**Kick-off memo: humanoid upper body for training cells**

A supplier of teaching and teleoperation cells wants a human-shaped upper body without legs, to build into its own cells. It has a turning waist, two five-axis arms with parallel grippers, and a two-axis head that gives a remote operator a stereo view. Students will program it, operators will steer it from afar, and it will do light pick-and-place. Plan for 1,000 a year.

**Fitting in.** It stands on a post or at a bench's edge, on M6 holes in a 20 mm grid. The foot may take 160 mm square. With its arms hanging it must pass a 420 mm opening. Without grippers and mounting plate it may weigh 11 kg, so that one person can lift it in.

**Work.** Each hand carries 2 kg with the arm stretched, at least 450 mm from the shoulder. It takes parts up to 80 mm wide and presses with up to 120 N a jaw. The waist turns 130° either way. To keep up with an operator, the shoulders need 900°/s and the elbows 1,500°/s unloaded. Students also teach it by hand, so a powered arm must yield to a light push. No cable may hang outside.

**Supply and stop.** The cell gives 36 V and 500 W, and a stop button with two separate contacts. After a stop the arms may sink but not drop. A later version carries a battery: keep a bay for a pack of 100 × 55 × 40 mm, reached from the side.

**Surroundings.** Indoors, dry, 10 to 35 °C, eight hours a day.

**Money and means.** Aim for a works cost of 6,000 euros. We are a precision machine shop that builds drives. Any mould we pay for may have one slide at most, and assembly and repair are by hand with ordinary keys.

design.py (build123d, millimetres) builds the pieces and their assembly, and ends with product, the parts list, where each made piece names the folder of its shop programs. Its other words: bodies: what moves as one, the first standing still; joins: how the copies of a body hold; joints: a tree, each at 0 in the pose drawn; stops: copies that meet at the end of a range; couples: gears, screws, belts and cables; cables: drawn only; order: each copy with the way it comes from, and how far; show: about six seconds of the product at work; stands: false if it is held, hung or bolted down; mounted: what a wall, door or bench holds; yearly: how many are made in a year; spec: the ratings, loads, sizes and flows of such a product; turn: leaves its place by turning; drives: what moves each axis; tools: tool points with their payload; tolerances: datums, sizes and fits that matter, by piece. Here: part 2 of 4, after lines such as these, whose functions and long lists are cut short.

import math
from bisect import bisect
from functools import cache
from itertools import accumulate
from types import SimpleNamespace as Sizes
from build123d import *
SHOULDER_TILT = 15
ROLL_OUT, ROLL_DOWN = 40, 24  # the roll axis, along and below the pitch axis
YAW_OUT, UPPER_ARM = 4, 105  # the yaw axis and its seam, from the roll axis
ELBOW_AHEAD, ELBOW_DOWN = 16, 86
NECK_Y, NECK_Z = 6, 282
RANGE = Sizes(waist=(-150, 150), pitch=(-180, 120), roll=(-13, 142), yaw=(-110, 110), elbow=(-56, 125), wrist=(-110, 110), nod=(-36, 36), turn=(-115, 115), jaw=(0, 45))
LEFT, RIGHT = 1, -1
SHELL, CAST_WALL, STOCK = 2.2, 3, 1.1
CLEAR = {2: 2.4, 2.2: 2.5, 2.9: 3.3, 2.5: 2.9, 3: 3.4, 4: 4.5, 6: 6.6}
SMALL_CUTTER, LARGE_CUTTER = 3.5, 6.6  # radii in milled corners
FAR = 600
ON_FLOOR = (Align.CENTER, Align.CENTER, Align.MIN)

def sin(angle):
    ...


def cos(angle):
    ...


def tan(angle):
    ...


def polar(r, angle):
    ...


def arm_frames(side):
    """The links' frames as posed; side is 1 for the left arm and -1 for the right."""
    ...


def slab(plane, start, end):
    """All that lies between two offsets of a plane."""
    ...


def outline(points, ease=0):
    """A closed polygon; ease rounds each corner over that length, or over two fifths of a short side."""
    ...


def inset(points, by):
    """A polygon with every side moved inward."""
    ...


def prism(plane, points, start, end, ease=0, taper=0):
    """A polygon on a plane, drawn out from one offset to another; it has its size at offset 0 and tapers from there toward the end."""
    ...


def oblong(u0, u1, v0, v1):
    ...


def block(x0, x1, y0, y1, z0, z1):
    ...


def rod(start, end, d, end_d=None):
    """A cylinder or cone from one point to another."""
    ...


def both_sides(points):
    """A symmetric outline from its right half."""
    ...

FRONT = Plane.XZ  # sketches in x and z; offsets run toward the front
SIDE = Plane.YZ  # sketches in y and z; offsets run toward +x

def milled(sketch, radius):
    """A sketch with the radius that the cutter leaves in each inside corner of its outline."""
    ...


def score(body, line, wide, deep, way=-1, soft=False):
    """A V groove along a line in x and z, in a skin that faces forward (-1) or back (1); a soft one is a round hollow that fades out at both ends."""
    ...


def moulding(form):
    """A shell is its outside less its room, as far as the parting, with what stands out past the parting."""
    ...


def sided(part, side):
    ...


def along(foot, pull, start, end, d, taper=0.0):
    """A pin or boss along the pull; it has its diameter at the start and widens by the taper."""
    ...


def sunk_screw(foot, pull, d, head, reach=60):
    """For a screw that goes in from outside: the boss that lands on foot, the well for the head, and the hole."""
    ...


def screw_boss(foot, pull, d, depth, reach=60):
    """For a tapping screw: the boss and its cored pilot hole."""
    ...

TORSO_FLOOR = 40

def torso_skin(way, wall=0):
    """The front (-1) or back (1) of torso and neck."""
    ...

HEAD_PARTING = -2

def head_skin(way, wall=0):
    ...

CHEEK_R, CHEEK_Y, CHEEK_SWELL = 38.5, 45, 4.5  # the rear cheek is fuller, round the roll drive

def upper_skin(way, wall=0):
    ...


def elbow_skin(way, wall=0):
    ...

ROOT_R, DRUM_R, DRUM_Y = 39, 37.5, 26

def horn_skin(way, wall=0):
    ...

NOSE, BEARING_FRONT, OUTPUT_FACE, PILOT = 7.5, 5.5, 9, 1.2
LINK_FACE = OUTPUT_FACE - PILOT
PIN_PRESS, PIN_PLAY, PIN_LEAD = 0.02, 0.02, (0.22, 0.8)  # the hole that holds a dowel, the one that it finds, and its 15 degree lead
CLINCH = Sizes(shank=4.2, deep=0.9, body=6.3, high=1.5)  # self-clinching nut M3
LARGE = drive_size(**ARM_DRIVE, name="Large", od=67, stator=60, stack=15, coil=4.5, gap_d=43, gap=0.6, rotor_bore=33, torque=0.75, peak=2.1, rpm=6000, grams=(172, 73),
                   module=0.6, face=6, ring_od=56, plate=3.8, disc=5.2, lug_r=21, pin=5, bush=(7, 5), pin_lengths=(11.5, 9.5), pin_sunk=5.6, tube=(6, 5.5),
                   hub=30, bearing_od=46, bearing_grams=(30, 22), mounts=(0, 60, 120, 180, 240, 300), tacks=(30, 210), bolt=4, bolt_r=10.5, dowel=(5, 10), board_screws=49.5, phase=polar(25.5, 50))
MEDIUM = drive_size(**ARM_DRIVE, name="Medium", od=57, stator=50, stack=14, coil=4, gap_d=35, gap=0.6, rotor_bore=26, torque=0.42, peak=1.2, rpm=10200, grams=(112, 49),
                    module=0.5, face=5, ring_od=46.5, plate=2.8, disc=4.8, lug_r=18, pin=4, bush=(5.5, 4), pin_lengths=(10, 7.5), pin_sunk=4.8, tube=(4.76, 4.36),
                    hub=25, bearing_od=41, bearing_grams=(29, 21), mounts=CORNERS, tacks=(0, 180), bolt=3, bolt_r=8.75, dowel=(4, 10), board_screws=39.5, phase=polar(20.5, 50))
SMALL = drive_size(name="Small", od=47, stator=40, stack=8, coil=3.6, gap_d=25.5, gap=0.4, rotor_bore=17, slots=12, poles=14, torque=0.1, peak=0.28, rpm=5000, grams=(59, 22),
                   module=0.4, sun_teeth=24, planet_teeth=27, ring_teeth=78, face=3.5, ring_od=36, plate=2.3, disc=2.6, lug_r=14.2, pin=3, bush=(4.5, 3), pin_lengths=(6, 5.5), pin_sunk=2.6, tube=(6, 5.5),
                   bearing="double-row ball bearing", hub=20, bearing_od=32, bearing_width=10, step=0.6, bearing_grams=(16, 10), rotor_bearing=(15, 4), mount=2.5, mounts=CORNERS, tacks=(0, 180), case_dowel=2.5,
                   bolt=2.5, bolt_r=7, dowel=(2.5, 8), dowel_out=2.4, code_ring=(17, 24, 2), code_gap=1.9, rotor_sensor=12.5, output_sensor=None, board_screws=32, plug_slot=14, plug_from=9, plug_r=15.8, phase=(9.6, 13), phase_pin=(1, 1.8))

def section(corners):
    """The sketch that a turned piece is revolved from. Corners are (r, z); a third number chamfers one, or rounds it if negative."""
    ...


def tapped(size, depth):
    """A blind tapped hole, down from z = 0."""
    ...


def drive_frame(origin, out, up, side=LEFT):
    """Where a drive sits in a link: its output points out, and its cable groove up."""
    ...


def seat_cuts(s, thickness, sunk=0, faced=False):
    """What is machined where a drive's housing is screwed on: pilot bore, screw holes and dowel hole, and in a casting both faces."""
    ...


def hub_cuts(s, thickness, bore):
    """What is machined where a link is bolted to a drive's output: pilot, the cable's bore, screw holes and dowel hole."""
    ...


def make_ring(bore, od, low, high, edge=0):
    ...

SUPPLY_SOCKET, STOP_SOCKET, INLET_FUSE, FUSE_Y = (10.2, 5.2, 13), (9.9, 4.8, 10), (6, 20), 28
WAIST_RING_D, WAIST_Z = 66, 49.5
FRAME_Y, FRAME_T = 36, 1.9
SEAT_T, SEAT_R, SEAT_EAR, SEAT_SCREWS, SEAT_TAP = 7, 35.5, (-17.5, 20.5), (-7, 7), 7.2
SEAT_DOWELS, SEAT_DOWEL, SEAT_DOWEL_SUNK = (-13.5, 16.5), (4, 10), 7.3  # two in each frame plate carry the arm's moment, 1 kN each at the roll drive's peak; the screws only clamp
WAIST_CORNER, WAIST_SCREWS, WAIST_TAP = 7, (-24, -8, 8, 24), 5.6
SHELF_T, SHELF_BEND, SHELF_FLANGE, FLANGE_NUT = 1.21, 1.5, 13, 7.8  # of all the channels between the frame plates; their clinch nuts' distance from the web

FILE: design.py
WALL_Z, WALL_HALF, WALL_WINDOW, WALL_FOOT_SCREWS, WALL_SCREW_X, WALL_SCREW_Z = (50.5, 106), 30, (40, 30), (-24, 24), FRAME_Y + SHELF_T - FLANGE_NUT, (58, 100)
FLANK_FOOT, FLANK_LEAN, FLANK_LONG, FLANK_SCREWS, FLANK_HOLES = (-48.6, 112), 21.5, 77, (6, 38, 70), (20, (21, 55))  # the shear web from the right side wall to the shoulder; the left flank is the bay's mouth
PITCH_SEAT = ((-16, 0, 0), (1, 0, 0), (0, 0, 1))
NOD_X, NECK_SEAT_T, IDLER_X, IDLER_BEARING = 17, 5, -31.3, (5, 10, 4)
IDLER_SEAT = IDLER_BEARING[1] - 0.01
NOD_SEAT = drive_frame((NOD_X, NECK_Y, NECK_Z), (1, 0, 0), (0, 1, 0))
NOD_ON_SEAT, NECK_SCREWS = Rot(Z=-90), (244, 251)
CHEST_BOSSES = [(-44, 88), (44, 88), (-56, 176), (56, 176)]
BACK_BOSSES = [(-14, 58), (14, 58), (-66, 226), (66, 226)]
POWER_Z, POWER_BOARD, POWER_HOLES, SPACER = 142, (84, 68), (76, 60), 5
PCB, BOARD_CORNER = 1.6, 2
POWER_PLUGS = Sizes(left=24, right=-24, head=7, vision=-8, waist=24, resistor=-22, computer=10, network=-8, supply=(-13, -3), stop=(4, 4))  # along the board's edges; the last two stand on its rear
COMPUTER_Z, COMPUTER, COMPUTER_HOLES = 208, (86, 56), (78, 48)
SPEAKER_D, SPEAKERS = 28, [(-15, 84), (15, 84)]
FAN, FAN_HOLES, FAN_Z = (40, 10), (32, 32), 124
BAY_Z, BAY_HALF, BAY_X, BAY_SCREWS = 142, 23.2, (-36, 74.5), (-28, 48)
BAY_SCREW_Z = BAY_HALF + SHELF_T - FLANGE_NUT
RESISTOR_Z, RESISTOR, RESISTOR_HOLES = 74, (27.3, 14.3, 14.8), [(-9.15, -9.9), (9.15, 9.9)]  # the braking resistor, on the front plate as its heat sink
FRAME_OUTLINE = both_sides([(31, 42.5), (39, 50), (50, 76), (50, 104), (77.5, 183), (89.6, 209), (80.9, 243.5), (76, 247.5), (40, 255)])


def seat_holes(row, turn=0):
    """Holes in two opposite edges of a seat."""
    return [Rot(Z=turn) * Pos(side * FRAME_Y, y, SEAT_T / 2) * Rot(Y=90 * side) for side in (1, -1) for y in row]


def waist_seat_holes():
    return seat_holes(WAIST_SCREWS) + seat_holes(WALL_FOOT_SCREWS, 90)


def make_waist_seat():
    """The floor of the box that frame plates and side walls make; z = 0 is the drive's mounting face."""
    with BuildPart() as seat:
        with BuildSketch() as blank:
            Rectangle(2 * FRAME_Y, 2 * FRAME_Y)
            chamfer(blank.vertices(), WAIST_CORNER)
        extrude(amount=SEAT_T)
        add(seat_cuts(LARGE, SEAT_T, sunk=3), mode=Mode.SUBTRACT)
        with Locations(*waist_seat_holes()):
            add(tapped(3, WAIST_TAP), mode=Mode.SUBTRACT)
    return seat.part


def channel(plane, web, start, end):
    """A channel between the frame plates, drawn out along a plane's normal; its web's outer face lies at that x of the plane, and the plane's y is the robot's."""
    with BuildPart() as bent:
        with BuildSketch(plane.offset(start)):
            with Locations((web - 20, 0)):
                RectangleRounded(40, 2 * FRAME_Y, SHELF_BEND + SHELF_T)
                RectangleRounded(40 - 2 * SHELF_T, 2 * (FRAME_Y - SHELF_T), SHELF_BEND, mode=Mode.SUBTRACT)
            with Locations((web - SHELF_FLANGE - 20, 0)):
                Rectangle(40, FAR, mode=Mode.SUBTRACT)
        extrude(amount=end - start)
    return bent.part


def nut_holes(spots):
    """Through both flanges of a channel, at places in x and z."""
    return [rod((x, -40, z), (x, 40, z), CLINCH.shank) for x, z in spots]


def wall_nuts():
    return [(WALL_SCREW_X, z) for z in WALL_SCREW_Z]


def make_side_wall():
    """A channel on each side of the waist drive; it stands as the left one does."""
    (low, high), outside = WALL_Z, FRAME_Y + SHELF_T
    with BuildPart() as wall:
        add(channel(Plane.XY, outside, low, high))
        add(block(FRAME_Y, outside, -WALL_HALF, WALL_HALF, WAIST_Z - SEAT_T, low))
        with BuildSketch(SIDE.offset(FRAME_Y)):
            with Locations((0, (low + high) / 2)):
                RectangleRounded(*WALL_WINDOW, 10)
            with Locations(*((y, WAIST_Z - SEAT_T / 2) for y in WALL_FOOT_SCREWS)):
                Circle(CLEAR[3] / 2)
        extrude(amount=SHELF_T, mode=Mode.SUBTRACT)
        add(nut_holes(wall_nuts()), mode=Mode.SUBTRACT)
    return wall.part


FLANK_PLACE = Pos(FLANK_FOOT[0], 0, FLANK_FOOT[1]) * Rot(Y=-FLANK_LEAN) * Rot(Z=180)


def flank_nuts():
    return [(-FLANGE_NUT, z) for z in FLANK_SCREWS]


def make_flank_web():
    """Carries the fore-and-aft shear that the flat frame plates can't; x = 0 is its outer face."""
    d, heights = FLANK_HOLES
    with BuildPart() as web:
        add(channel(Plane.XY, 0, 0, FLANK_LONG))
        add([*nut_holes(flank_nuts()), *(rod((-2, 0, z), (1, 0, z), d) for z in heights)], mode=Mode.SUBTRACT)
    return web.part


def make_shoulder_seat():
    """z = 0 is the pitch drive's mounting face."""
    with BuildPart() as seat:
        with BuildSketch(mode=Mode.PRIVATE) as blank:
            Circle(SEAT_R)
            Polygon(*oblong(-FRAME_Y, FRAME_Y, *SEAT_EAR), align=None)
        extrude(milled(blank.sketch, SMALL_CUTTER), SEAT_T)
        add(seat_cuts(LARGE, SEAT_T, sunk=3), mode=Mode.SUBTRACT)
        with Locations(*seat_holes(SEAT_SCREWS)):
            add(tapped(4, SEAT_TAP), mode=Mode.SUBTRACT)
        with Locations(*seat_holes(SEAT_DOWELS)):
            Hole((SEAT_DOWEL[0] - PIN_PRESS) / 2, SEAT_DOWEL_SUNK)
    return seat.part


def neck_post(top_r):
    """The sketch of the two posts that bridge the frame over the shoulder drives; its origin is on the nod axis."""
    low, arch_z, high = NECK_SCREWS[0] - 3.5 - NECK_Z, NECK_SCREWS[1] - 1.5 - NECK_Z, NECK_SCREWS[1] + 3.5 - NECK_Z
    front, back = -FRAME_Y - NECK_Y, FRAME_Y - NECK_Y
    with BuildSketch() as post:
        Polygon((front, low), (front + 10, low), (front + 22, arch_z), (back - 22, arch_z), (back - 10, low), (back, low), (back, high), (min(top_r, 20), high), (top_r, 0), (-top_r, 0), (-top_r, high), (front, high), align=None)
        Circle(top_r)
    return milled(post.sketch, SMALL_CUTTER)


def post_holes():
    return [Pos(side * FRAME_Y - NECK_Y, z - NECK_Z, NECK_SEAT_T / 2) * Rot(Y=90 * side) for side in (1, -1) for z in NECK_SCREWS]


def make_neck_seat():
    with BuildPart() as seat:
        extrude(neck_post(SMALL.od / 2 + 1), NECK_SEAT_T, dir=(0, 0, 1))
        add([NOD_ON_SEAT * cut for cut in seat_cuts(SMALL, NECK_SEAT_T)], mode=Mode.SUBTRACT)
        with Locations(*post_holes()):
            add(tapped(3, 5), mode=Mode.SUBTRACT)
    return seat.part


def make_idler_post():
    with BuildPart() as post:
        extrude(neck_post(9), NECK_SEAT_T, dir=(0, 0, 1))
        with Locations(Rot(X=180)):
            CounterBoreHole(IDLER_BEARING[1] / 2 - 1, IDLER_SEAT / 2, IDLER_BEARING[2])
        with Locations(*post_holes()):
            add(tapped(3, 5), mode=Mode.SUBTRACT)
    return post.part


def on_shoulder_seats(row):
    """Where a row of the shoulder seats' edge holes meets the frame plates, in x and z."""
    spots = [arm_frames(side).shoulder * Pos(side * (PITCH_SEAT[0][0] + SEAT_T / 2), 0, v) for side in (LEFT, RIGHT) for v in row]
    return [(p.position.X, p.position.Z) for p in spots]


def frame_screws():
    """Where both frame plates are screwed to the waist seat, the posts and the channels, in x and z."""
    flank = [(FLANK_PLACE * Pos(x, 0, z)).position for x, z in flank_nuts()]
    channels = [*((x, BAY_Z + way * z) for x, z in shelf_nuts() for way in (1, -1)), *((side * x, z) for side in (LEFT, RIGHT) for x, z in wall_nuts()), *((p.X, p.Z) for p in flank)]
    return [*((x, WAIST_Z - SEAT_T / 2) for x in WAIST_SCREWS), *((x, z) for x in (NOD_X + NECK_SEAT_T / 2, IDLER_X + NECK_SEAT_T / 2) for z in NECK_SCREWS), *channels]


def grid(size, z):
    return [(x * size[0] / 2, z + y * size[1] / 2) for x in (-1, 1) for y in (-1, 1)]


def front_nuts():
    return grid(POWER_HOLES, POWER_Z) + [(x, RESISTOR_Z + z) for x, z in RESISTOR_HOLES]


def frame_holes(front):
    """Holes of a frame plate, as (diameter, places); the dowels' holes are reamed."""
    shared = [(CLEAR[3], frame_screws()), (CLEAR[4], on_shoulder_seats(SEAT_SCREWS)), (SEAT_DOWEL[0] + PIN_PLAY, on_shoulder_seats(SEAT_DOWELS))]
    if front:
        return [*shared, (CLEAR[2.9], CHEST_BOSSES), (CLINCH.shank, front_nuts())]
    return [*shared, (7, CHEST_BOSSES), (CLINCH.shank, BACK_BOSSES + grid(FAN_HOLES, FAN_Z)), (CLEAR[2.5], grid(COMPUTER_HOLES, COMPUTER_Z)), (SPEAKER_D - 6, SPEAKERS), (FAN[0] - 4, [(0, FAN_Z)])]


def frame_windows(front):
    """As x, z, wide, high."""
    return [(0, 193.5, 84, 31), (0, 228, 110, 22), (0, 102, 44, 22), (0, 143, 40, 44)] if front else [(0, 184, 60, 30), (0, 220, 60, 26)]


def frame_plate(front):
    """Lies in x and y as it stands in x and z."""
    with BuildPart() as plate:
        with BuildSketch() as blank:
            Polygon(*FRAME_OUTLINE, align=None)
            fillet(blank.vertices(), 4)
            for x, z, wide, high in frame_windows(front):
                with Locations((x, z)):
                    RectangleRounded(wide, high, 6, mode=Mode.SUBTRACT)
            for d, spots in frame_holes(front):
                with Locations(*spots):
                    Circle(d / 2, mode=Mode.SUBTRACT)
        extrude(amount=FRAME_T)
    return plate.part


def make_front_frame_plate():
    return frame_plate(True)


def make_rear_frame_plate():
    return frame_plate(False)


def board_blank(size, holes, d):
    with BuildPart() as board:
        with BuildSketch():
            RectangleRounded(*size, BOARD_CORNER)
            with Locations(*holes):
                Circle(d / 2, mode=Mode.SUBTRACT)
        extrude(amount=PCB)
    return board.part


def make_power_board():
    return board_blank(POWER_BOARD, grid(POWER_HOLES, 0), 3.2)


def make_board_spacer():
    return make_ring(3.2, 6, 0, SPACER)


def computer(size, holes, sink):
    """A computer module on its own feet, with a finned heat sink."""
    with BuildPart() as unit:
        with Locations(*grid(holes, 0)):
            Cylinder(2.6, 6, align=ON_FLOOR)
        with Locations((0, 0, 4.4)):
            Box(*size, 1.6, align=ON_FLOOR)
        with Locations((0, 0, 6)):
            Box(sink, sink, 7, align=ON_FLOOR)
            with Locations((size[0] / 2 - 4, 0), (4 - size[0] / 2, 0)):
                Box(7, size[1] * 0.55, 5, align=ON_FLOOR)
        with Locations((0, 0, 9)):
            with GridLocations(3.6, 1, int(sink / 3.6) - 1, 1):
                Box(2.2, sink, 4, align=ON_FLOOR, mode=Mode.SUBTRACT)
        with Locations(*grid(holes, 0)):
            Cylinder(1.25, 5.5, align=ON_FLOOR, mode=Mode.SUBTRACT)
    return unit.part


def make_main_computer():
    return computer(COMPUTER, COMPUTER_HOLES, 42)


def make_fan():
    with BuildPart() as fan:
        with BuildSketch():
            RectangleRounded(FAN[0], FAN[0], 3)
            Circle(19, mode=Mode.SUBTRACT)
            with GridLocations(*FAN_HOLES, 2, 2):
                Circle(1.7, mode=Mode.SUBTRACT)
        extrude(amount=FAN[1])
        Cylinder(10, 9, align=ON_FLOOR)
        Box(39, 2, 1.2, align=ON_FLOOR)
        with Locations((0, 0, 5.5)):
            with PolarLocations(13.7, 7):
                Box(8.6, 8, 0.8, rotation=(40, 0, 0))
    return fan.part


def make_speaker():
    with BuildPart() as speaker:
        revolve(section([(0, -3), (8, -3), (8, -0.5), (10.8, 0), (SPEAKER_D / 2, 0), (SPEAKER_D / 2, 2), (12.5, 2), (5, 0.8), (0, 1.5)]), Axis.Z)
    return speaker.part


def make_microphone():
    return make_ring(0, 6, 0, 2.2)


def make_supply_socket():
    """XT30U-M: two 2 mm pins, 5 apart, in a polarised shroud. z = 0 is the face that is bonded to the channel's floor."""
    wide, high, long = SUPPLY_SOCKET
    shroud = [(-wide / 2, -high), (wide / 2 - 1.3, -high), (wide / 2, 1.3 - high), (wide / 2, -1.3), (wide / 2 - 1.3, 0), (-wide / 2, 0)]
    with BuildPart() as socket:
        add(prism(FRONT, shroud, 0, long))
        add(prism(FRONT, inset(shroud, 0.6), 0, 6), mode=Mode.SUBTRACT)
        add([rod((x, -6, -high / 2), (x, -1, -high / 2), 2) for x in (-2.5, 2.5)])
    return socket.part


def make_stop_socket():
    """JST PH, four ways: the two loops of the stop button."""
    wide, high, long = STOP_SOCKET
    with BuildPart() as socket:
        add(prism(FRONT, oblong(-wide / 2, wide / 2, -high, 0), 0, long))
        add([prism(FRONT, oblong(0.5 - wide / 2, wide / 2 - 0.5, 0.6 - high, -0.6), 0, 4.3), prism(FRONT, oblong(-2.5, 2.5, -high, -1), 0, 4.3)], mode=Mode.SUBTRACT)
        add([rod((x, -4.3, -1.7), (x, -1, -1.7), 0.5) for x in (-3, -1, 1, 3)])
    return socket.part


def make_inlet_fuse():
    return make_ring(0, INLET_FUSE[0], 0, INLET_FUSE[1], 0.6)


def make_braking_resistor():
    """In a finned aluminium housing with two lugs; it lies along x."""
    long, wide, high = RESISTOR
    with BuildPart() as resistor:
        Box(long, wide, high, align=ON_FLOOR)
        chamfer(resistor.edges().filter_by(Axis.X).group_by(Axis.Z)[-1], 3)
        with Locations(*RESISTOR_HOLES):
            Box(9, 8, 2, align=ON_FLOOR)
            Hole(1.6)
        add(rod((-23, 0, high / 2), (23, 0, high / 2), 2.4))
    return resistor.part


LATCH_Y, LATCH_X, LATCH_CATCH = 16, (88, 83.5), 16  # upper and lower latch: 1 mm in front of the face of the pad; the barb behind it
SHELF_WINDOW = (-26, 52, 22)


def shelf_slots():
    """Where the latches catch, in the upper shelf and in the one that is turned over."""
    return [(x - LATCH_CATCH - 4.6, x - LATCH_CATCH, way * LATCH_Y - 9, way * LATCH_Y + 9) for x, way in zip(LATCH_X, (1, -1))]


def shelf_nuts():
    return [(x, BAY_SCREW_Z) for x in BAY_SCREWS]


def make_bay_shelf():
    """Two channels tie the frame plates together and leave the room for the optional battery; z = 0 is its middle."""
    top = BAY_HALF + SHELF_T
    with BuildPart() as shelf:
        add(channel(Plane.ZY, top, -BAY_X[1], -BAY_X[0]))
        with BuildSketch(Plane.XY.offset(top)):
            with Locations(((SHELF_WINDOW[0] + SHELF_WINDOW[1]) / 2, 0)):
                RectangleRounded(SHELF_WINDOW[1] - SHELF_WINDOW[0], 2 * SHELF_WINDOW[2], 6)
        extrude(amount=-SHELF_T, mode=Mode.SUBTRACT)
        add([*(block(*slot, BAY_HALF, top) for slot in shelf_slots()), *nut_holes(shelf_nuts())], mode=Mode.SUBTRACT)
    return shelf.part


# ---------------------------------------------------------------- torso shells
SHOULDER_HOLE, WAIST_HOLE = 64, 69
HUMP_X, HUMP_R, FORK_X, FORK_FOOT, FORK_GAP, NECK_TOP = 23, 45, 42, 278, 1, 337
COLLAR_LINE = [(FORK_X - 2, FORK_FOOT + 0.5), (60, FORK_FOOT + 0.5)]
CHEST_HOLLOWS = [([(73, 184), (55, 172), (39, 157)], 12, 0.45), ([(68, 104), (62.5, 87), (56.5, 74), (48, 60)], 9, 0.8)]  # under each breast and low on each flank: line, wide, deep
LIGHT, LIGHT_Y = both_sides([(17.8, 248.5), (20, 243.5), (3.2, 217.5)]), -46
LIGHT_BOARD, LIGHT_Z, LIGHT_HOLES, LIGHT_PLUGS = (52, 26), 232, [(-21.5, -6), (21.5, -6)], (-21, -13, 13, 21)
MICROPHONES, MICROPHONE_Z = [(-45, -37), (-15, -42), (15, -42), (45, -37)], 262
PANEL = (-32, 33, 101, 183)
GRILLE = [(-21 + 3 * k, 62.5, 77) for k in range(5)]
FLANK_PORTS = [(-9, 91), (-8, 50)]


def parting_y(y, way):
    return Plane((0, y, 0), x_dir=(1, 0, 0), z_dir=(0, way, 0))


def drawn(points, y, way, reach=90, ease=0, taper=1):
    """An outline in x and z, drawn from just behind a parting at y toward the front (-1) or back (1), with draft."""
    return prism(FRONT.offset(-y), points, way * 12, -way * reach, ease, taper)


def drawn_hole(plane, d):
    """A joint's opening in the torso, drawn out to the shells' parting so that both leave their moulds."""
    with BuildPart() as hole:
        with BuildSketch(plane):
            SlotCenterPoint((NECK_Y / 2, 0), (NECK_Y, 0), d)
        extrude(amount=4.5, both=True)
    return hole.part


def round_nod_axis(radius, half):
    """All that lies within a radius of the nod axis, or under it, between two sides."""
    return rod((-half, NECK_Y, NECK_Z), (half, NECK_Y, NECK_Z), 2 * radius) + block(-half, half, -80, 80, NECK_Z - 96, NECK_Z + 16)


def light_window(play=0):
    return prism(FRONT.offset(57), inset(LIGHT, play), -16, 10, 1.5, 4)


def grille_slots():
    """The flank's vent and two ports; a slide forms them."""
    slots = [prism(SIDE.offset(62), oblong(y - 0.8, y + 0.8, low, high), 16, -12, 0, 0.6) for y, low, high in GRILLE]
    return slots + [along((90, y, z), (-1, 0, 0), 0, 45, 5, -1) for y, z in FLANK_PORTS]


@cache
def torso_form(way):
    pull = (0, way, 0)
    screws = [sunk_screw((x, FRAME_Y + FRAME_T, z), pull, 3, 5.5, 40) for x, z in BACK_BOSSES if way > 0]
    bosses = [screw_boss((x, -FRAME_Y - FRAME_T, z), pull, 2.9, deep, 30) for (x, z), deep in zip(CHEST_BOSSES, (12, 12, 11.8, 11.8)) if way < 0]
    bosses += [screw_boss((x, LIGHT_Y - PCB, LIGHT_Z + z), pull, 2.2, 10, 20) for x, z in LIGHT_HOLES if way < 0]
    with BuildPart() as outside:
        add(torso_skin(way))
        add(drawn(oblong(-FAR, FAR, TORSO_FLOOR - 0.5, NECK_TOP), NECK_Y, way), mode=Mode.INTERSECT)
        add([arm_frames(side).shoulder * Pos(side * 50, 0, 0) * prism(FRONT, oblong(-49.5, 49.5, -70, 70), way * 12, -way * 90, 0, -0.6) for side in (LEFT, RIGHT)], mode=Mode.SUBTRACT)
        add(block(3 - FORK_X, FORK_X - 3, -60, 66, NECK_Z + 5, NECK_Z + 95) - round_nod_axis(HUMP_R, FORK_X), mode=Mode.SUBTRACT)
        add([s.well for s in screws] or [score(torso_skin(way), [(side * x, z) for x, z in COLLAR_LINE], 1, 0.6) for side in (LEFT, RIGHT)], mode=Mode.SUBTRACT)
        if way < 0:
            add([score(torso_skin(way), [(side * x, z) for x, z in line], *size, soft=True) for line, *size in CHEST_HOLLOWS for side in (LEFT, RIGHT)], mode=Mode.SUBTRACT)
    with BuildPart() as room:
        add(torso_skin(way, SHELL))
        add(drawn(oblong(-FAR, FAR, TORSO_FLOOR - 0.5 + SHELL, NECK_TOP), NECK_Y, way), mode=Mode.INTERSECT)
        add([arm_frames(side).shoulder * Pos(side * (50 - SHELL), 0, 0) * prism(FRONT, oblong(-49.5, 49.5, -70, 70), way * 12, -way * 90, 0, -0.6) for side in (LEFT, RIGHT)], mode=Mode.SUBTRACT)
        add(block(3 - FORK_X, FORK_X - 3, -60, 66, NECK_Z + 5, NECK_Z + 95) - round_nod_axis(HUMP_R - SHELL, FORK_X), mode=Mode.SUBTRACT)
        for side in (LEFT, RIGHT):
            add(drawn(oblong(*sorted((side * (FORK_X - 4), side * (FORK_X + SHELL))), FORK_FOOT + 1, NECK_TOP), NECK_Y, way, taper=-0.6), mode=Mode.SUBTRACT)
            add(drawn(oblong(*sorted((side * HUMP_X, side * (FORK_X + 0.3))), FORK_FOOT - 0.4, NECK_TOP + 5), NECK_Y, way, taper=0.6))
            add(arm_frames(side).shoulder * drawn_hole(Plane.YZ.offset(-1.5 * side), SHOULDER_HOLE))
        add(drawn_hole(Plane((0, 0, TORSO_FLOOR + 1.5), x_dir=(0, 1, 0)), WAIST_HOLE))
        add(drawn(oblong(-4, 4, NECK_Z + 30, NECK_TOP), NECK_Y, way, 28))
        add(drawn(oblong(66, 120, PANEL[2] - 0.3, PANEL[3] + 0.3), NECK_Y, way, abs(PANEL[way > 0] - NECK_Y), taper=0.6))
        add([s.boss for s in screws + bosses], mode=Mode.SUBTRACT)
        add([s.hole for s in screws + bosses])
        if way < 0:
            add(light_window())
            add([along((x, y, MICROPHONE_Z), pull, 0, 12, 7.5, 2) for x, y in MICROPHONES], mode=Mode.SUBTRACT)
            add([along((x, y, MICROPHONE_Z), pull, -1, 12, 3.6, -1) for x, y in MICROPHONES])
        else:
            vents = [(x, z, 15) for z in (COMPUTER_Z, FAN_Z) for x in range(-20, 21, 5)] + [(x + step, z, 8) for x, z in SPEAKERS for step in range(-10, 11, 5)]
            add([prism(FRONT.offset(-62), oblong(x - 1.1, x + 1.1, z - half, z + half), 14, -14, 0, 0.8) for x, z, half in vents])
    return Sizes(outside=outside.part, room=room.part, parting=parting_y(NECK_Y, way))


def make_chest_shell():
    with BuildPart() as shell:
        add(moulding(torso_form(-1)))
        add(grille_slots(), mode=Mode.SUBTRACT)
    return shell.part


def make_back_shell():
    return moulding(torso_form(1))


@cache
def lens_form():
    return Sizes(outside=torso_skin(-1) & light_window(0.1), room=torso_skin(-1, SHELL), parting=parting_y(-45, -1))


def make_chest_lens():
    return moulding(lens_form())


def make_light_board():
    return board_blank(LIGHT_BOARD, LIGHT_HOLES, 2.5)


PANEL_ROWS = [(96, 77.3), (120, 83), (142, 86), (166, 87.6), (188, 90)]
BUTTON, BUTTON_WELL, GAUGE_X, GAUGE_DOTS = (-27, -14, 136, 148), (-29.5, -6, 133, 151), 79, (6, 13, 20, 27)
LATCH_WINDOW = (12, 34)


def flank(inward):
    """The battery face's surface, and all behind it."""
    wires = [Wire([Edge.make_three_point_arc((x - 5 - inward, -38, z), (x - inward, NECK_Y, z), (x - 1.8 - inward, 40, z)), *Wire.make_polygon([(x - 1.8 - inward, 40, z), (55, 40, z), (55, -38, z), (x - 5 - inward, -38, z)], close=False).edges()]) for z, x in PANEL_ROWS]
    return Solid.make_loft(wires)


@cache
def panel_form():
    plane = SIDE.offset(BAY_X[1])
    with BuildPart() as outside:
        add(flank(0))
        add(prism(plane, inset(oblong(*PANEL), 0.3), -8, 20, 1, 0.6), mode=Mode.INTERSECT)
        add(prism(SIDE.offset(GAUGE_X + 2), inset(oblong(*BUTTON_WELL), 1), 0, 8, 3, -25), mode=Mode.SUBTRACT)
    with BuildPart() as room:
        add(flank(SHELL))
        add(prism(SIDE.offset(GAUGE_X), inset(oblong(*BUTTON_WELL), -1.6), 0, 10, 3, -1), mode=Mode.SUBTRACT)
        add([prism(plane, oblong(y - 1, y + 1, BAY_Z + side * 15, BAY_Z + side * (BAY_HALF + 2.5)), 0, 16, 0, -0.6) for y in (-22, -2) for side in (1, -1)], mode=Mode.SUBTRACT)
        add([prism(SIDE.offset(x - 7), oblong(LATCH_Y - 7, LATCH_Y + 7, BAY_Z + side * 6, BAY_Z + side * 9.5), 0, 14, 0, -0.6) for x, side in zip(LATCH_X, (1, -1))], mode=Mode.SUBTRACT)
        add([prism(SIDE.offset(86), oblong(LATCH_Y - 11, LATCH_Y + 11, *(BAY_Z + side * z for z in LATCH_WINDOW)), -12, 8, 1.5, 0.8) for side in (1, -1)])
        add(prism(SIDE.offset(GAUGE_X), inset(oblong(*BUTTON), -0.3), -1, 4, 2))
        add([along((GAUGE_X, y, BAY_Z), (1, 0, 0), 0, 10, 3, -1) for y in GAUGE_DOTS])
    return Sizes(outside=outside.part, room=room.part, parting=SIDE.offset(69))


def make_battery_panel():
    return moulding(panel_form())


def latch_outline():
    """x = 0 is 1 mm in front of the thumb pad's face, z = 0 the bay's middle: pad, arm with barb, bow, and the foot that is bonded to the panel."""
    top, barb = BAY_HALF, -LATCH_CATCH - 0.4
    return [(0.8, 16), (0.8, 18), (-1, 18), (-1, 33), (-3.4, 33), (-3.4, top), (barb, top), (barb, top + 0.8), (barb - 0.7, top + 0.8), (barb - 3.5, top), (-30, top - 0.2), (-34, top - 4), (-34, 10), (-30, 6), (-7, 6), (-7, 9.5), (-9, 9.5), (-9, 7.6),
            (-29.3, 7.6), (-32.4, 10.7), (-32.4, top - 4.7), (-29.3, top - 1.8), (-3.4, top - 1.6), (-3.4, 16)]


@cache
def latch_form():
    return Sizes(outside=prism(FRONT.offset(-7), latch_outline(), -1, 14, 0, 0.55), room=None, parting=FRONT.offset(-7))


def make_panel_latch():
    return moulding(latch_form())


def make_power_button():
    """Power button and four lamps on one strip."""
    with BuildPart() as gauge:
        add(prism(SIDE.offset(GAUGE_X), oblong(BUTTON[0] - 1, GAUGE_DOTS[-1] + 1, BAY_Z - 4.5, BAY_Z + 4.5), -1.6, 0))
        add(prism(SIDE.offset(GAUGE_X), oblong(*BUTTON), 0, 4.5, 2))
        add([along((GAUGE_X, y, BAY_Z), (1, 0, 0), 0, 6, 2.5) for y in GAUGE_DOTS])
    return gauge.part


# ---------------------------------------------------------------- neck
YOKE_HALF, YOKE_HUB, YOKE_SCREWS, YOKE_T = 12, 5, (-14, 14), 5
TURN_Z = NECK_TOP + LINK_FACE
TURN_SEAT = drive_frame((0, NECK_Y, TURN_Z), (0, 0, -1), (1, 0, 0))
YOKE_SCREW_Z = NECK_TOP - 3.7
FOOT_R = {-1: (41.2, 33.6), 1: (38.8, 32)}  # the covers' feet tuck in under the torso, front and back
YOKE_IDLER = (-33.9, -37.7)


def yoke_outline():
    hub, foot, under, inner = NOD_X + OUTPUT_FACE, NECK_Z - YOKE_HALF, NECK_TOP - PILOT - YOKE_T, HUMP_X + 1.8
    return [(hub, foot), (hub + YOKE_HUB, foot), (hub + YOKE_HUB, 312), (28, 328), (24, NECK_TOP), (-24, NECK_TOP), (-28, 328), (-30.5, 316), (YOKE_IDLER[1], 299), (YOKE_IDLER[1], foot), (YOKE_IDLER[0], foot), (YOKE_IDLER[0], 297), (-inner, 317),
            (-inner, under), (inner, under), (inner, 306), (hub, 298)]


def make_neck_yoke():
    with BuildPart() as yoke:
        extrude(FRONT.offset(-NECK_Y) * milled(Face(outline(yoke_outline())), 5), YOKE_HALF, both=True)
        add([NOD_SEAT * cut for cut in hub_cuts(SMALL, YOKE_HUB, 6)[1:]] + [TURN_SEAT * cut for cut in hub_cuts(SMALL, YOKE_T, 8)], mode=Mode.SUBTRACT)
        add(rod((YOKE_IDLER[0], NECK_Y, NECK_Z), (YOKE_IDLER[1], NECK_Y, NECK_Z), IDLER_BEARING[0] - PIN_PRESS), mode=Mode.SUBTRACT)
        with Locations(*(Pos(x, NECK_Y + way * YOKE_HALF, YOKE_SCREW_Z) * Rot(X=-90 * way) for x in YOKE_SCREWS for way in (1, -1))):
            add(tapped(2, 5), mode=Mode.SUBTRACT)
    return yoke.part


def tucked(way, wall):
    """What a neck cover may fill: all above its feet, and at the feet a cone about the nod axis."""
    inner, outer = (r - wall for r in FOOT_R[way])
    cone = Solid.revolve(section([(0, -FORK_X), (outer, -FORK_X), (inner, -HUMP_X), (inner, HUMP_X), (outer, FORK_X), (0, FORK_X)]), 360, Axis.Z)
    return Pos(0, NECK_Y, NECK_Z) * Rot(Y=90) * cone + drawn(oblong(-50, 50, NECK_Z + 15 + wall, 360), NECK_Y, way, taper=0.6)


@cache
def neck_form(way):
    screws = [sunk_screw((x, NECK_Y + way * YOKE_HALF, YOKE_SCREW_Z), (0, way, 0), 2, 3.8, 30) for x in YOKE_SCREWS]
    half = FORK_X - FORK_GAP
    with BuildPart() as outside:
        add(torso_skin(way))
        add(drawn(oblong(-half, half, FORK_FOOT + 2.2, NECK_TOP + 0.2), NECK_Y, way, taper=0.6), mode=Mode.INTERSECT)
        add(tucked(way, 0), mode=Mode.INTERSECT)
        add([s.well for s in screws], mode=Mode.SUBTRACT)
    with BuildPart() as room:
        add(torso_skin(way, SHELL))
        add(drawn(oblong(SHELL - half, half - SHELL, FORK_FOOT, NECK_TOP + 4), NECK_Y, way, taper=0.6), mode=Mode.INTERSECT)
        add(tucked(way, SHELL), mode=Mode.INTERSECT)
        add([s.boss for s in screws], mode=Mode.SUBTRACT)
        add([s.hole for s in screws])
        add(round_nod_axis(HUMP_R + FORK_GAP, FORK_X) & drawn(oblong(-HUMP_X - 1.5, HUMP_X + 1.5, FORK_FOOT - 5, NECK_TOP), NECK_Y, way, taper=0.6))
    return Sizes(outside=outside.part, room=room.part, parting=parting_y(NECK_Y, way))


def make_neck_front_cover():
    return moulding(neck_form(-1))


def make_neck_rear_cover():
    return moulding(neck_form(1))


# ---------------------------------------------------------------- head
HEAD_WALL = 2.4
JAW_LINE = [(-80, 305), (-58, 308.5), (-35, 320), (-11, 331), (4, 338.4), (90, 340)]
CREST = both_sides([(21.7, 453), (12.5, 435.5), (9, 433)])
MASK = both_sides([(40, 364), (36.6, 350), (33.2, 339), (21, 323.5), (17, 322.5), (13.5, 325), (6, 326)])
FACE_LINES = [[(21.5, 453), (32, 450), (39.5, 445.5), (46.6, 439.5), (53, 430), (56.7, 420), (59.2, 406)], [(53.2, 429.6), (37.5, 402.5)], [(21.7, 452), (25, 462.5), (26.6, 466)], [(12.4, 325.3), (13.4, 306)],
              [(40, 363), (45, 364.3), (48.6, 367.5), (51.3, 371.5), (53.6, 377.5)]]
SKULL_LINE = [(58.6, 418), (56.8, 411), (58.2, 406)]

GOGGLES = both_sides([(28, 393.7), (44, 396), (51, 394.5), (53, 387), (51, 374), (45, 367), (17, 359), (5, 374.5)])
GOGGLES_ROOT = both_sides([(28, 420), (44, 412), (53, 405), (56, 391), (53.5, 378), (46, 365), (16, 355), (4, 369)])
GOGGLES_Y, GOGGLES_FACE, GOGGLES_RAKE, GOGGLES_RIM = (-84, -14), [(-58, -66), (-44, -78), (-22, -81.3), (0, -82), (22, -81.3), (44, -78), (58, -66)], 16, 3.6
TEMPLE, CROWN_SCREW, CROWN_PORT = (48, -51.5, 406), (35, -37, 453), (41.5, -10, 457)
PORT_D = 3
EAR, EAR_R, EAR_TILT = (57, HEAD_PARTING, 389), 24.5, 7
CARRIER_FRONT, CARRIER_TOP, CARRIER_BACK, CARRIER_HALF, CARRIER_BEND = -38, 404, 33, 24, 2
CARRIER_FOOT, CARRIER_SCREWS = 12, (-8, 8)
CAMERA_X, CAMERA_Z, CAMERA_SCREWS = 30, 380, (-7, 7)
SKULL_SCREWS = [(x, z) for x in (-14, 14) for z in (368, 392)]
VISION, VISION_HOLES = (56, 44), (38, 36)


def behind_goggles(depth):
    """All that lies behind the goggles' raked face."""
    top = [Vector(x, y + depth + (393 - 425) * tan(GOGGLES_RAKE), 425) for x, y in GOGGLES_FACE]
    rim = Wire([Edge.make_spline(top), *Wire.make_polygon([top[-1], (70, -20, 425), (-70, -20, 425), top[0]], close=False).edges()])
    return Solid.extrude(Face(rim), Vector(0, 80 * tan(GOGGLES_RAKE), -80))


def goggles(wall, depth):
    body = Solid.make_loft([FRONT.offset(-y) * outline(inset(points, wall), 5 - wall) for y, points in zip(GOGGLES_Y, (GOGGLES, GOGGLES_ROOT))], ruled=True)
    return body & (behind_goggles(depth) + block(-65, 65, -40, 20, 350, 420))


def visor_window(play=0):
    return prism(FRONT.offset(76), inset(GOGGLES, GOGGLES_RIM + play), -14, 10, 3, 1)


def ear_place(side):
    return Pos(side * EAR[0], *EAR[1:]) * Rot(Y=side * (90 + EAR_TILT))


def head_screws():
    return [(side * x, z) for side in (LEFT, RIGHT) for x, y, z in (TEMPLE, CROWN_SCREW)]


@cache
def head_form(way):
    pull = (0, way, 0)
    screws = [sunk_screw((x, HEAD_PARTING - 16, z), pull, 2.2, 4.2, 36) for x, z in head_screws()] if way < 0 else [sunk_screw((x, CARRIER_BACK + FRAME_T, z), pull, 3, 5.5, 36) for x, z in SKULL_SCREWS]
    bosses = [screw_boss((x, HEAD_PARTING - 16, z), pull, 2.2, 12.5, 62) for x, z in head_screws() if way > 0]
    with BuildPart() as outside:
        add(head_skin(way))
        if way < 0:
            for line, wide, deep in ((CREST, 4, 1.2), (MASK, 1.6, 0.9), *(([(side * x, z) for x, z in line], 1.1, 0.7) for line in FACE_LINES for side in (LEFT, RIGHT))):
                add(score(head_skin(way), line, wide, deep), mode=Mode.SUBTRACT)
            add(goggles(0, 0))
            add([along((side * TEMPLE[0], *TEMPLE[1:]), pull, 0, -14, 7.4, 12) for side in (LEFT, RIGHT)])
        else:
            add([score(head_skin(way), [(side * x, z) for x, z in SKULL_LINE], 0.9, 0.6, way) for side in (LEFT, RIGHT)], mode=Mode.SUBTRACT)
        add([s.well for s in screws], mode=Mode.SUBTRACT)
    with BuildPart() as room:
        add(head_skin(way, HEAD_WALL))
        if way < 0:
            add(goggles(HEAD_WALL, 4.4))
            add(visor_window())
        add([ear_place(side) * rod((0, 0, -9), (0, 0, 6), 2 * EAR_R + 0.1) for side in (LEFT, RIGHT)])
        add([s.boss for s in screws + bosses], mode=Mode.SUBTRACT)
        add([s.hole for s in screws + bosses])
        if way < 0:
            add(prism(SIDE, [*JAW_LINE, (90, 295), (-80, 295)], -70, 70))
    if way > 0:
        with BuildPart() as outside_cut:
            add(outside.part)
            add(prism(SIDE, [*JAW_LINE, (90, 295), (-80, 295)], -70, 70), mode=Mode.SUBTRACT)
        posts = [(s.boss & slab(FRONT.offset(-HEAD_PARTING), 0, 20)) - s.hole for s in bosses]
        return Sizes(outside=outside_cut.part, room=room.part, parting=parting_y(HEAD_PARTING, way), beyond=posts)
    return Sizes(outside=outside.part, room=room.part, parting=parting_y(HEAD_PARTING, way))


def crown_ports():
    return [Pos(side * CROWN_PORT[0], *CROWN_PORT[1:]) * Rot(Y=side * 45) for side in (LEFT, RIGHT)]


def make_face_shell():
    with BuildPart() as shell:
        add(moulding(head_form(-1)))
        add([at * rod((0, 0, 2), (0, 0, -5), PORT_D) for at in crown_ports()], mode=Mode.SUBTRACT)
    return shell.part


def make_skull_shell():
    return moulding(head_form(1))


@cache
def visor_form():
    return Sizes(outside=behind_goggles(2.6) & visor_window(0.1), room=behind_goggles(4.2), parting=parting_y(-58, -1))


def make_visor():
    return moulding(visor_form())


@cache
def ear_form():
    outside = Solid.revolve(section([(0, -6), (EAR_R + 0.02, -6), (EAR_R - 0.06, 1), (13.5, 6.5), (0, 7)]), 360, Axis.Z)
    room = Solid.revolve(section([(0, -7), (EAR_R - 1.8, -7), (EAR_R - 2, -0.2), (13, 4.5), (0, 5)]), 360, Axis.Z)
    return Sizes(outside=outside, room=room, parting=Plane.XY.offset(-5))


def make_ear():
    return moulding(ear_form())


def head_seat_holes():
    return [Pos(end - NECK_Y, y, NECK_SEAT_T / 2) * Rot(Y=math.copysign(90, end)) for end in (CARRIER_FRONT, CARRIER_BACK) for y in CARRIER_SCREWS]


def make_head_seat():
    """Under the turning drive."""
    with BuildPart() as seat:
        with BuildSketch(mode=Mode.PRIVATE) as blank:
            Circle(SMALL.od / 2 + 1)
            Polygon(*oblong(CARRIER_FRONT - NECK_Y, CARRIER_BACK - NECK_Y, -CARRIER_FOOT, CARRIER_FOOT), align=None)
        extrude(milled(blank.sketch, SMALL_CUTTER), NECK_SEAT_T)
        add(seat_cuts(SMALL, NECK_SEAT_T), mode=Mode.SUBTRACT)
        with Locations(*head_seat_holes()):
            add(tapped(3, 5), mode=Mode.SUBTRACT)
    return seat.part


def carrier_legs():
    """The outlines of the head carrier's front and rear leg, in x and z."""
    front = [(CARRIER_FOOT, 360), (CAMERA_X + 5, CAMERA_Z - 11), (CAMERA_X + 5, CAMERA_Z + 11), (CARRIER_HALF, CAMERA_Z + 14)]
    return [both_sides([(CARRIER_FOOT, TURN_Z - 6), *leg, (CARRIER_HALF, CARRIER_TOP - CARRIER_BEND)]) for leg in (front, [(CARRIER_FOOT, 350), (CARRIER_HALF, 366)])]


def carrier_holes():
    """Front, top and rear holes of the head carrier."""
    foot = [(x, TURN_Z - NECK_SEAT_T / 2, CLEAR[3]) for x in CARRIER_SCREWS]
    front = [*foot, *((side * CAMERA_X, CAMERA_Z + z, CLEAR[2]) for side in (LEFT, RIGHT) for z in CAMERA_SCREWS), (0, CAMERA_Z + 4, 14)]
    return front, [*((x, y, CLEAR[2.5]) for x, y in grid(VISION_HOLES, NECK_Y)), (0, NECK_Y, 20)], [*foot, *((x, z, CLINCH.shank) for x, z in SKULL_SCREWS)]


def make_head_carrier():
    """A bridge of sheet over the turning drive: cameras in front, computer on top, the skull behind.."""
    front, top, rear = carrier_holes()
    with BuildPart() as carrier:
        with BuildSketch(SIDE):
            with Locations(((CARRIER_FRONT + CARRIER_BACK) / 2, CARRIER_TOP - 40)):
                RectangleRounded(CARRIER_BACK - CARRIER_FRONT + 2 * FRAME_T, 80 + 2 * FRAME_T, CARRIER_BEND + FRAME_T)
                RectangleRounded(CARRIER_BACK - CARRIER_FRONT, 80, CARRIER_BEND, mode=Mode.SUBTRACT)
        extrude(amount=CARRIER_HALF, both=True)
        add(slab(Plane.XY, 0, CARRIER_TOP - CARRIER_BEND), mode=Mode.SUBTRACT)
        add([prism(FRONT.offset(-y), leg, 0, FRAME_T) for leg, y in zip(carrier_legs(), (CARRIER_FRONT, CARRIER_BACK + FRAME_T))])
        add([*(rod((x, -45, z), (x, -30, z), d) for x, z, d in front), *(rod((x, y, CARRIER_TOP - 1), (x, y, CARRIER_TOP + 5), d) for x, y, d in top), *(rod((x, 25, z), (x, 45, z), d) for x, z, d in rear)], mode=Mode.SUBTRACT)
    return carrier.part


def make_camera():
    with BuildPart() as camera:
        Box(19, 20, 8, align=ON_FLOOR)
        revolve(section([(0, 8), (6, 8), (6, 19), (7, 19), (7, 25, 0.5), (5, 25), (0, 26)]), Axis.Z)
        with Locations(*((0, y) for y in CAMERA_SCREWS)):
            Cylinder(1, 5, align=ON_FLOOR, mode=Mode.SUBTRACT)
    return camera.part


def make_vision_computer():
    return computer(VISION, VISION_HOLES, 30)


# ---------------------------------------------------------------- shoulder
ROLL_Y, BRACKET_T, FOOT_T, FOOT_HALF, BRACKET_R = -21.5, 4.5, 6, 17, 34.9
ROLL_RING_D, ROLL_RING_T = 67.2, 5.5  # under the roll drive's screws the plate is thicker, inside the cheek's rim
ROLL_GROOVE = 40  # the drive's cable groove lies so far inboard of the top
ROLL_SEAT = ((ROLL_OUT, ROLL_Y, -ROLL_DOWN), (0, -1, 0), (-sin(ROLL_GROOVE), 0, cos(ROLL_GROOVE)))
LUG, LUG_HALF = (6, 25), 4
PITCH_MIDDLE = sum(RANGE.pitch) / 2
PITCH_HUB = (*PITCH_SEAT[:2], (0, sin(PITCH_MIDDLE), cos(PITCH_MIDDLE)))  # turned, so that the range lies evenly between the drive's stops
WEB_Y, WEB_ENDS, WEB_BLEND = (-22.9, -13.9), (80, 188), 15  # the web from the foot to the plate; the angles at which its roof and its keel meet the cup; the keel's radius there
CUP_D, CUP_ROOT = LARGE.od + 0.3, 0.381  # the web runs on as a cup all round the roll drive: its bore, and the cutter's radius at its floor
CHEEK_GAP, REAR_CHEEK_GAP = 1, 1.8  # the rear cheek is fuller


def bracket_levels():
    """The bracket's sketches in x and z: the plate that holds the roll drive, the foot on the pitch drive, the lug for the covers, and the web with the cup's outside."""
    face, back = PITCH_SEAT[0][0] + LINK_FACE, PITCH_SEAT[0][0] + OUTPUT_FACE + FOOT_T
    with BuildSketch() as plate:
        with Locations((ROLL_OUT, -ROLL_DOWN)):
            Circle(BRACKET_R)
        Polygon(*oblong(face, 7.5, -FOOT_HALF, FOOT_HALF), align=None)
    rib = Face(outline([(face, -FOOT_HALF), (back, -FOOT_HALF), (back, FOOT_HALF + 2), (LUG[0] + 4, LUG[1] - 4), (LUG[0] + 4, LUG[1] + 4), (face, LUG[1] + 4)]))
    roof, outer, keel = (Vector(ROLL_OUT, -ROLL_DOWN) + polar(BRACKET_R, a) for a in (WEB_ENDS[0], 0, WEB_ENDS[1]))
    with BuildSketch() as web:
        with BuildLine():
            ThreePointArc(keel, outer, roof)
            Polyline(roof, (roof.X - (FOOT_HALF - roof.Y) * tan(WEB_ENDS[0]), FOOT_HALF), (face, FOOT_HALF), (face, -FOOT_HALF), (back + 0.5, -FOOT_HALF), keel)
        make_face()
        for corner, radius in ((keel, WEB_BLEND), ((back, -FOOT_HALF), LARGE_CUTTER)):
            fillet(web.vertices().sort_by_distance(corner)[0], radius)
    return milled(plate.sketch, LARGE_CUTTER), Face(outline(oblong(face, back, -FOOT_HALF, FOOT_HALF))), milled(rib, LARGE_CUTTER), web.sketch


@cache
def shoulder_bracket():
    plate, foot, lug, web = bracket_levels()
    with BuildPart() as bracket:
        extrude(FRONT.offset(-ROLL_Y) * plate, BRACKET_T, dir=(0, -1, 0))
        extrude(FRONT.offset(-ROLL_Y) * foot, FOOT_HALF - ROLL_Y, dir=(0, 1, 0))
        extrude(FRONT.offset(-ROLL_Y) * (lug & plate), LUG_HALF - ROLL_Y, dir=(0, 1, 0))
        extrude(FRONT.offset(LUG_HALF) * lug, 2 * LUG_HALF, dir=(0, 1, 0))
        extrude(FRONT.offset(-WEB_Y[0]) * web, WEB_Y[1] - WEB_Y[0], dir=(0, 1, 0))
        add(along(*ROLL_SEAT[:2], 0, ROLL_RING_T, ROLL_RING_D))
        cup = Solid.revolve(section([(0, 0), (CUP_D / 2, 0, -CUP_ROOT), (CUP_D / 2, ROLL_Y - WEB_Y[1]), (0, ROLL_Y - WEB_Y[1])]), 360, Axis.Z)
        add(along((LUG[0], 0, LUG[1]), (0, 1, 0), -LUG_HALF, LUG_HALF, CLEAR[2.9]), mode=Mode.SUBTRACT)
        add([drive_frame(*ROLL_SEAT) * cut for cut in (cup, *seat_cuts(LARGE, ROLL_RING_T))], mode=Mode.SUBTRACT)
        add([drive_frame(*PITCH_HUB) * cut for cut in hub_cuts(LARGE, FOOT_T, 10)], mode=Mode.SUBTRACT)
    return bracket.part


def make_shoulder_bracket(side):
    return sided(shoulder_bracket(), side)


@cache
def shoulder_form(way):
    pull, axis, foot = (0, way, 0), (ROLL_OUT, 0, -ROLL_DOWN), (LUG[0], way * LUG_HALF, LUG[1])
    screw = sunk_screw(foot, pull, 2.9, 5.5, 35) if way > 0 else screw_boss(foot, pull, 2.9, 15, 35)
    with BuildPart() as outside:
        add(horn_skin(way))
        add(along(axis, pull, -4, DRUM_Y, 2 * DRUM_R + 0.6, -0.8))
        add(drawn(oblong(0.8, FAR, -FAR, FAR), 0, way, taper=0.6), mode=Mode.INTERSECT)
        if way > 0:
            add(screw.well, mode=Mode.SUBTRACT)
    with BuildPart() as room:
        add(horn_skin(way, SHELL))
        add([slab(SIDE, 50, FAR), prism(FRONT.offset(-way * (DRUM_Y - 0.3 - SHELL)), oblong(17, 60, -45, 18), 0, -way * 12, 0, -1)], mode=Mode.SUBTRACT)
        add(along(axis, pull, -5, DRUM_Y + 2, 2 * (DRUM_R - SHELL) + 0.6, -0.8))
        add(screw.boss, mode=Mode.SUBTRACT)
        add(screw.hole)
    with BuildPart() as cleared:
        add(outside.part)
        add([along(axis, pull, DRUM_Y - 0.3, 60, 2 * (CHEEK_R + (REAR_CHEEK_GAP if way > 0 else CHEEK_GAP)), 1), prism(FRONT.offset(-way * (DRUM_Y - 0.3)), oblong(-9, 9, -45, -8), 0, -way * 30, 0, -1)], mode=Mode.SUBTRACT)
    return Sizes(outside=cleared.part, room=room.part, parting=parting_y(0, way))


@cache
def shoulder_cover(way):
    return moulding(shoulder_form(way))


def make_shoulder_front_cover(side):
    return sided(shoulder_cover(-1), side)


def make_shoulder_rear_cover(side):
    return sided(shoulder_cover(1), side)


# ---------------------------------------------------------------- upper arm
BULKHEAD, SKIRT = 4.3, 1.5
SLOT_HALF, SLOT_OUT, SLOT_IN = DRUM_Y + CHEEK_GAP, -31.5, -46
DISC_D, DISC_SINK = 45, 2.4
ROLL_MIDDLE = sum(RANGE.roll) / 2 - SHOULDER_TILT - ROLL_GROOVE  # the hub is turned, so that the range lies evenly between the drive's stops
ROLL_HUB, ROLL_HUB_T = ((0, ROLL_Y, 0), (0, -1, 0), (sin(ROLL_MIDDLE), 0, cos(ROLL_MIDDLE))), 5
YAW_SEAT = ((YAW_OUT, 0, BULKHEAD + SKIRT - UPPER_ARM), (0, 0, -1), (0, 1, 0))
UPPER_WALL = ((-72, CAST_WALL), (-48, 6), (-16, 6), (10, CAST_WALL))  # z and thickness: the casting is thicker where the slot leaves only its front
HEAD_ROOM = {-1: Sizes(y=(26, 29.5), d=(69.8, 67)), 1: Sizes(y=(26, 37.3), d=(70, 68.4))}  # cones in the front and rear cheek, in which the roll drive's screw heads go round
UPPER_TONGUE, UPPER_FLAT = 33.3, 30.2  # the bulkhead's half inside the cover
GUSSET_X, GUSSET_HIGH, GUSSET_EDGE = 29.6, 12, [(0, 10), (5, 3), (11, 0.1), (17, -0.5)]  # beside the yaw axis; over the bulkhead; their free edge in y, and over the bulkhead
UPPER_SCREWS = [*((YAW_OUT + x, UPPER_FLAT, 3.6 - UPPER_ARM) for x in (-7, 7)), (36.2, 0, -39)]
CABLE_FORK, ROLL_FORK = (3, 6.4), (0, 37.8, -24)  # two pegs in a cover lead the cable away from a joint's axis: their diameter and spacing; their tips


def hub_boss(s, thickness, face):
    """A cheek's hub in its drive's frame: the boss inside, and the well for the screws under the disc."""
    floor, seat = OUTPUT_FACE + thickness, face - DISC_SINK
    boss = Solid.revolve(section([(0, LINK_FACE - STOCK), (s.hub / 2 + 3.5, LINK_FACE - STOCK), (DISC_D / 2 + 2.5, seat - 2), (DISC_D / 2 + 3, face + 2), (0, face + 2)]), 360, Axis.Z)
    well = Solid.revolve(section([(0, floor), (s.bolt_r + s.bolt + 0.6, floor), (DISC_D / 2 - 2.5, seat), (DISC_D / 2 + 0.1, seat), (DISC_D / 2 + 0.3, face + 3), (0, face + 3)]), 360, Axis.Z)
    return boss, well


def cable_fork(tips, pull, across):
    d, apart = CABLE_FORK
    return [along(Vector(tips) + Vector(across) * (side * apart / 2), pull, 0, 20, d, 0.6) for side in (1, -1)]


def hub_face(s):
    return rod((0, 0, LINK_FACE - STOCK - 1), (0, 0, LINK_FACE), s.hub + 12)


def gusset_pads(way, low, top):
    """All that lies beside the yaw drive on one side of the parting: upright as high as the gussets, and leaning outward above. The bulkhead reaches from low to top."""
    corners = [(GUSSET_X, low), (GUSSET_X + 15, low), (GUSSET_X + 15, top + GUSSET_HIGH + 45), (GUSSET_X, top + GUSSET_HIGH)]
    return [drawn([(YAW_OUT + side * x, z) for x, z in corners], 0, way, taper=way) for side in (1, -1)]


def upper_tongue(low, top):
    """The bulkhead's half inside the cover, with the two gussets that tie it to the casting's edges."""
    with BuildPart() as tongue:
        add(gusset_pads(1, low, top))
        add(prism(SIDE, [*((y, top + rise) for y, rise in GUSSET_EDGE), (0, top - 3)], -60, 60), mode=Mode.INTERSECT)
        add(prism(SIDE, [(0, low), (40, low + 0.7), (40, top - 0.2), (0, top + 0.5)], -60, 60))
        add(rod((YAW_OUT, -2, low - 1), (YAW_OUT, -2, top + GUSSET_HIGH), 2 * UPPER_TONGUE + 0.5), mode=Mode.INTERSECT)
    return tongue.part


@cache
def upper_form(way):
    """The front (-1) is a casting that carries the arm; the back (1) is a cover."""
    pull, cast = (0, way, 0), way < 0
    boss, well = (drive_frame(*ROLL_HUB) * body for body in hub_boss(LARGE, ROLL_HUB_T, CHEEK_Y + ROLL_Y))
    screws = [sunk_screw(foot, pull, 2.5, 4.5, 46) for foot in UPPER_SCREWS]
    low, top = -UPPER_ARM - (STOCK + 0.7 if cast else 0.3), YAW_SEAT[0][2] + STOCK
    with BuildPart() as outside:
        add(upper_skin(way))
        add(drawn(oblong(-FAR, FAR, low, FAR), 0, way, taper=1 if cast else 0.6), mode=Mode.INTERSECT)
        add([well] if cast else [s.well for s in screws], mode=Mode.SUBTRACT)
    with BuildPart() as room:
        add(upper_skin(way, UPPER_WALL if cast else SHELL))
        add(rod(*((0, way * y, 0) for y in HEAD_ROOM[way].y), *HEAD_ROOM[way].d))
        if cast:
            add(drawn(oblong(-FAR, FAR, top + 0.5, FAR), 0, way), mode=Mode.INTERSECT)
            add([boss, along(UPPER_SCREWS[2], pull, 0, 35, 6, 1), *gusset_pads(way, low, top)], mode=Mode.SUBTRACT)
        else:
            add([s.boss for s in screws] + cable_fork(ROLL_FORK, pull, (1, 0, 0)), mode=Mode.SUBTRACT)
            add([s.hole for s in screws])
        for x0, x1, floor in ((0, 60, SLOT_OUT), (-60, 0, SLOT_IN)):
            add(prism(SIDE, [(-way * 12, floor - 0.5), (way * SLOT_HALF, floor + 1), (way * SLOT_HALF, 60), (-way * 12, 60)], x0, x1, 8) & (slab(SIDE, 39.2, 60) + slab(Plane.XY, SLOT_OUT - 3.9, 70) if x1 else slab(SIDE, -60, -14)))
        add(prism(SIDE, oblong(-way * 12, way * SLOT_HALF, 0, 60), -20, 5))
    form = Sizes(outside=outside.part, room=room.part, parting=parting_y(0, way))
    if cast:
        form.beyond = upper_tongue(low, top).solids()
    return form


@cache
def upper_arm():
    with BuildPart() as arm:
        add(moulding(upper_form(-1)))
        add([slab(Plane.XY, -FAR, -UPPER_ARM), prism(FRONT, oblong(-30, 40, -120, -90), -UPPER_FLAT, -50)], mode=Mode.SUBTRACT)
        add([drive_frame(*YAW_SEAT) * cut for cut in seat_cuts(MEDIUM, BULKHEAD, faced=True)], mode=Mode.SUBTRACT)
        add([drive_frame(*ROLL_HUB) * cut for cut in (hub_face(LARGE), *hub_cuts(LARGE, ROLL_HUB_T, 10))], mode=Mode.SUBTRACT)
        with Locations(*(Pos(*foot) * Rot(X=-90) for foot in UPPER_SCREWS)):
            add(tapped(2.5, 5), mode=Mode.SUBTRACT)
    return arm.part


@cache
def upper_arm_cover():
    return moulding(upper_form(1))


def make_upper_arm(side):
    return sided(upper_arm(), side)


def make_upper_arm_cover(side):
    return sided(upper_arm_cover(), side)


@cache
def disc_form():
    with BuildPart() as disc:
        with BuildSketch(Plane.XZ):
            with BuildLine():
                Polyline((2, DISC_SINK + 0.3), (0, DISC_SINK + 0.3), (0, -1), (DISC_D / 2, -1), (DISC_D / 2 - 0.05, 1.2))
                RadiusArc((DISC_D / 2 - 0.05, 1.2), (2, DISC_SINK + 0.3), -170)
            make_face()
        revolve(axis=Axis.Z)
    return Sizes(outside=disc.part, room=None, parting=Plane.XY)


def make_joint_disc():
    return moulding(disc_form())


# ---------------------------------------------------------------- elbow
ELBOW_R, DRUM_IN, DRUM_OUT, ELBOW_BORE, SEAM_GAP = 33.5, -30, 24, 30.3, 2
SEAM_NOTCH = (120, 32, 4.5)  # to this angle either side of the back, outside this radius, so deep
YAW_HUB, ELBOW_HUB_T = ((0, 0, BULKHEAD + SKIRT), (0, 0, -1), (0, 1, 0)), 6
ELBOW_GROOVE = 34  # the drive's cable groove lies so far behind the vertical, opposite the middle of the cap's slot
ELBOW_SEAT = ((DRUM_OUT - BULKHEAD, -ELBOW_AHEAD, -ELBOW_DOWN), (1, 0, 0), (0, sin(ELBOW_GROOVE), cos(ELBOW_GROOVE)))
HATCH, HATCH_T = 19.5, 2  # a window in the drum's underside, through which the four yaw screws ride straight in on the key
CAP_DEEP, CAP_SLOT, CAP_RIBS = 9, (188, 5.6), (15, 2)  # the cable's slot: over this angle, so wide; two ribs at this radius, so far from the cable's line


def on_elbow_axis(x):
    return x, -ELBOW_AHEAD, -ELBOW_DOWN


@cache
def elbow_half(way):
    """The outside of the elbow link's casting on one side of its parting, which it runs past."""
    with BuildPart() as half:
        add(elbow_skin(way))
        add(prism(SIDE, oblong(-FAR, FAR, -FAR, STOCK + 0.7 - SEAM_GAP), -way * 12, way * 60, 0, 1), mode=Mode.INTERSECT)
        add(along(on_elbow_axis(0), (way, 0, 0), -4, (DRUM_OUT if way > 0 else -DRUM_IN) + STOCK, 2 * ELBOW_R + 0.6, -1))
    return half.part


@cache
def elbow_core():
    """The room in the elbow link, with the prints by which its sand core lies in the die."""
    under_hub = BULKHEAD + SKIRT - OUTPUT_FACE - ELBOW_HUB_T
    with BuildPart() as core:
        add([elbow_skin(way, CAST_WALL) & slab(SIDE, *sorted((0, way * FAR))) for way in (1, -1)])
        revolve(section([(0, -ELBOW_DOWN - 1), (45, -ELBOW_DOWN - 1), (45, -24), (27, -6), (17, -6), (14, under_hub), (0, under_hub)]), Axis.Z, mode=Mode.INTERSECT)
        add(rod(on_elbow_axis(DRUM_OUT - BULKHEAD - STOCK), on_elbow_axis(40), 2 * ELBOW_R - 2), mode=Mode.SUBTRACT)
        add(rod(on_elbow_axis(DRUM_IN - 16), on_elbow_axis(DRUM_OUT - BULKHEAD - STOCK), 2 * ELBOW_BORE))
        add(rod(on_elbow_axis(0), on_elbow_axis(DRUM_OUT + 16), MEDIUM.nose_d - 3))
    return core.part


@cache
def elbow_casting():
    with BuildPart() as casting:
        add([elbow_half(way) & slab(SIDE, *sorted((0, way * FAR))) for way in (1, -1)])
        add(elbow_core(), mode=Mode.SUBTRACT)
    return casting.part


def hatch_outline(play=0):
    with BuildSketch() as window:
        RectangleRounded(HATCH - 2 * play, HATCH - 2 * play, SMALL_CUTTER - play)
    return window.sketch
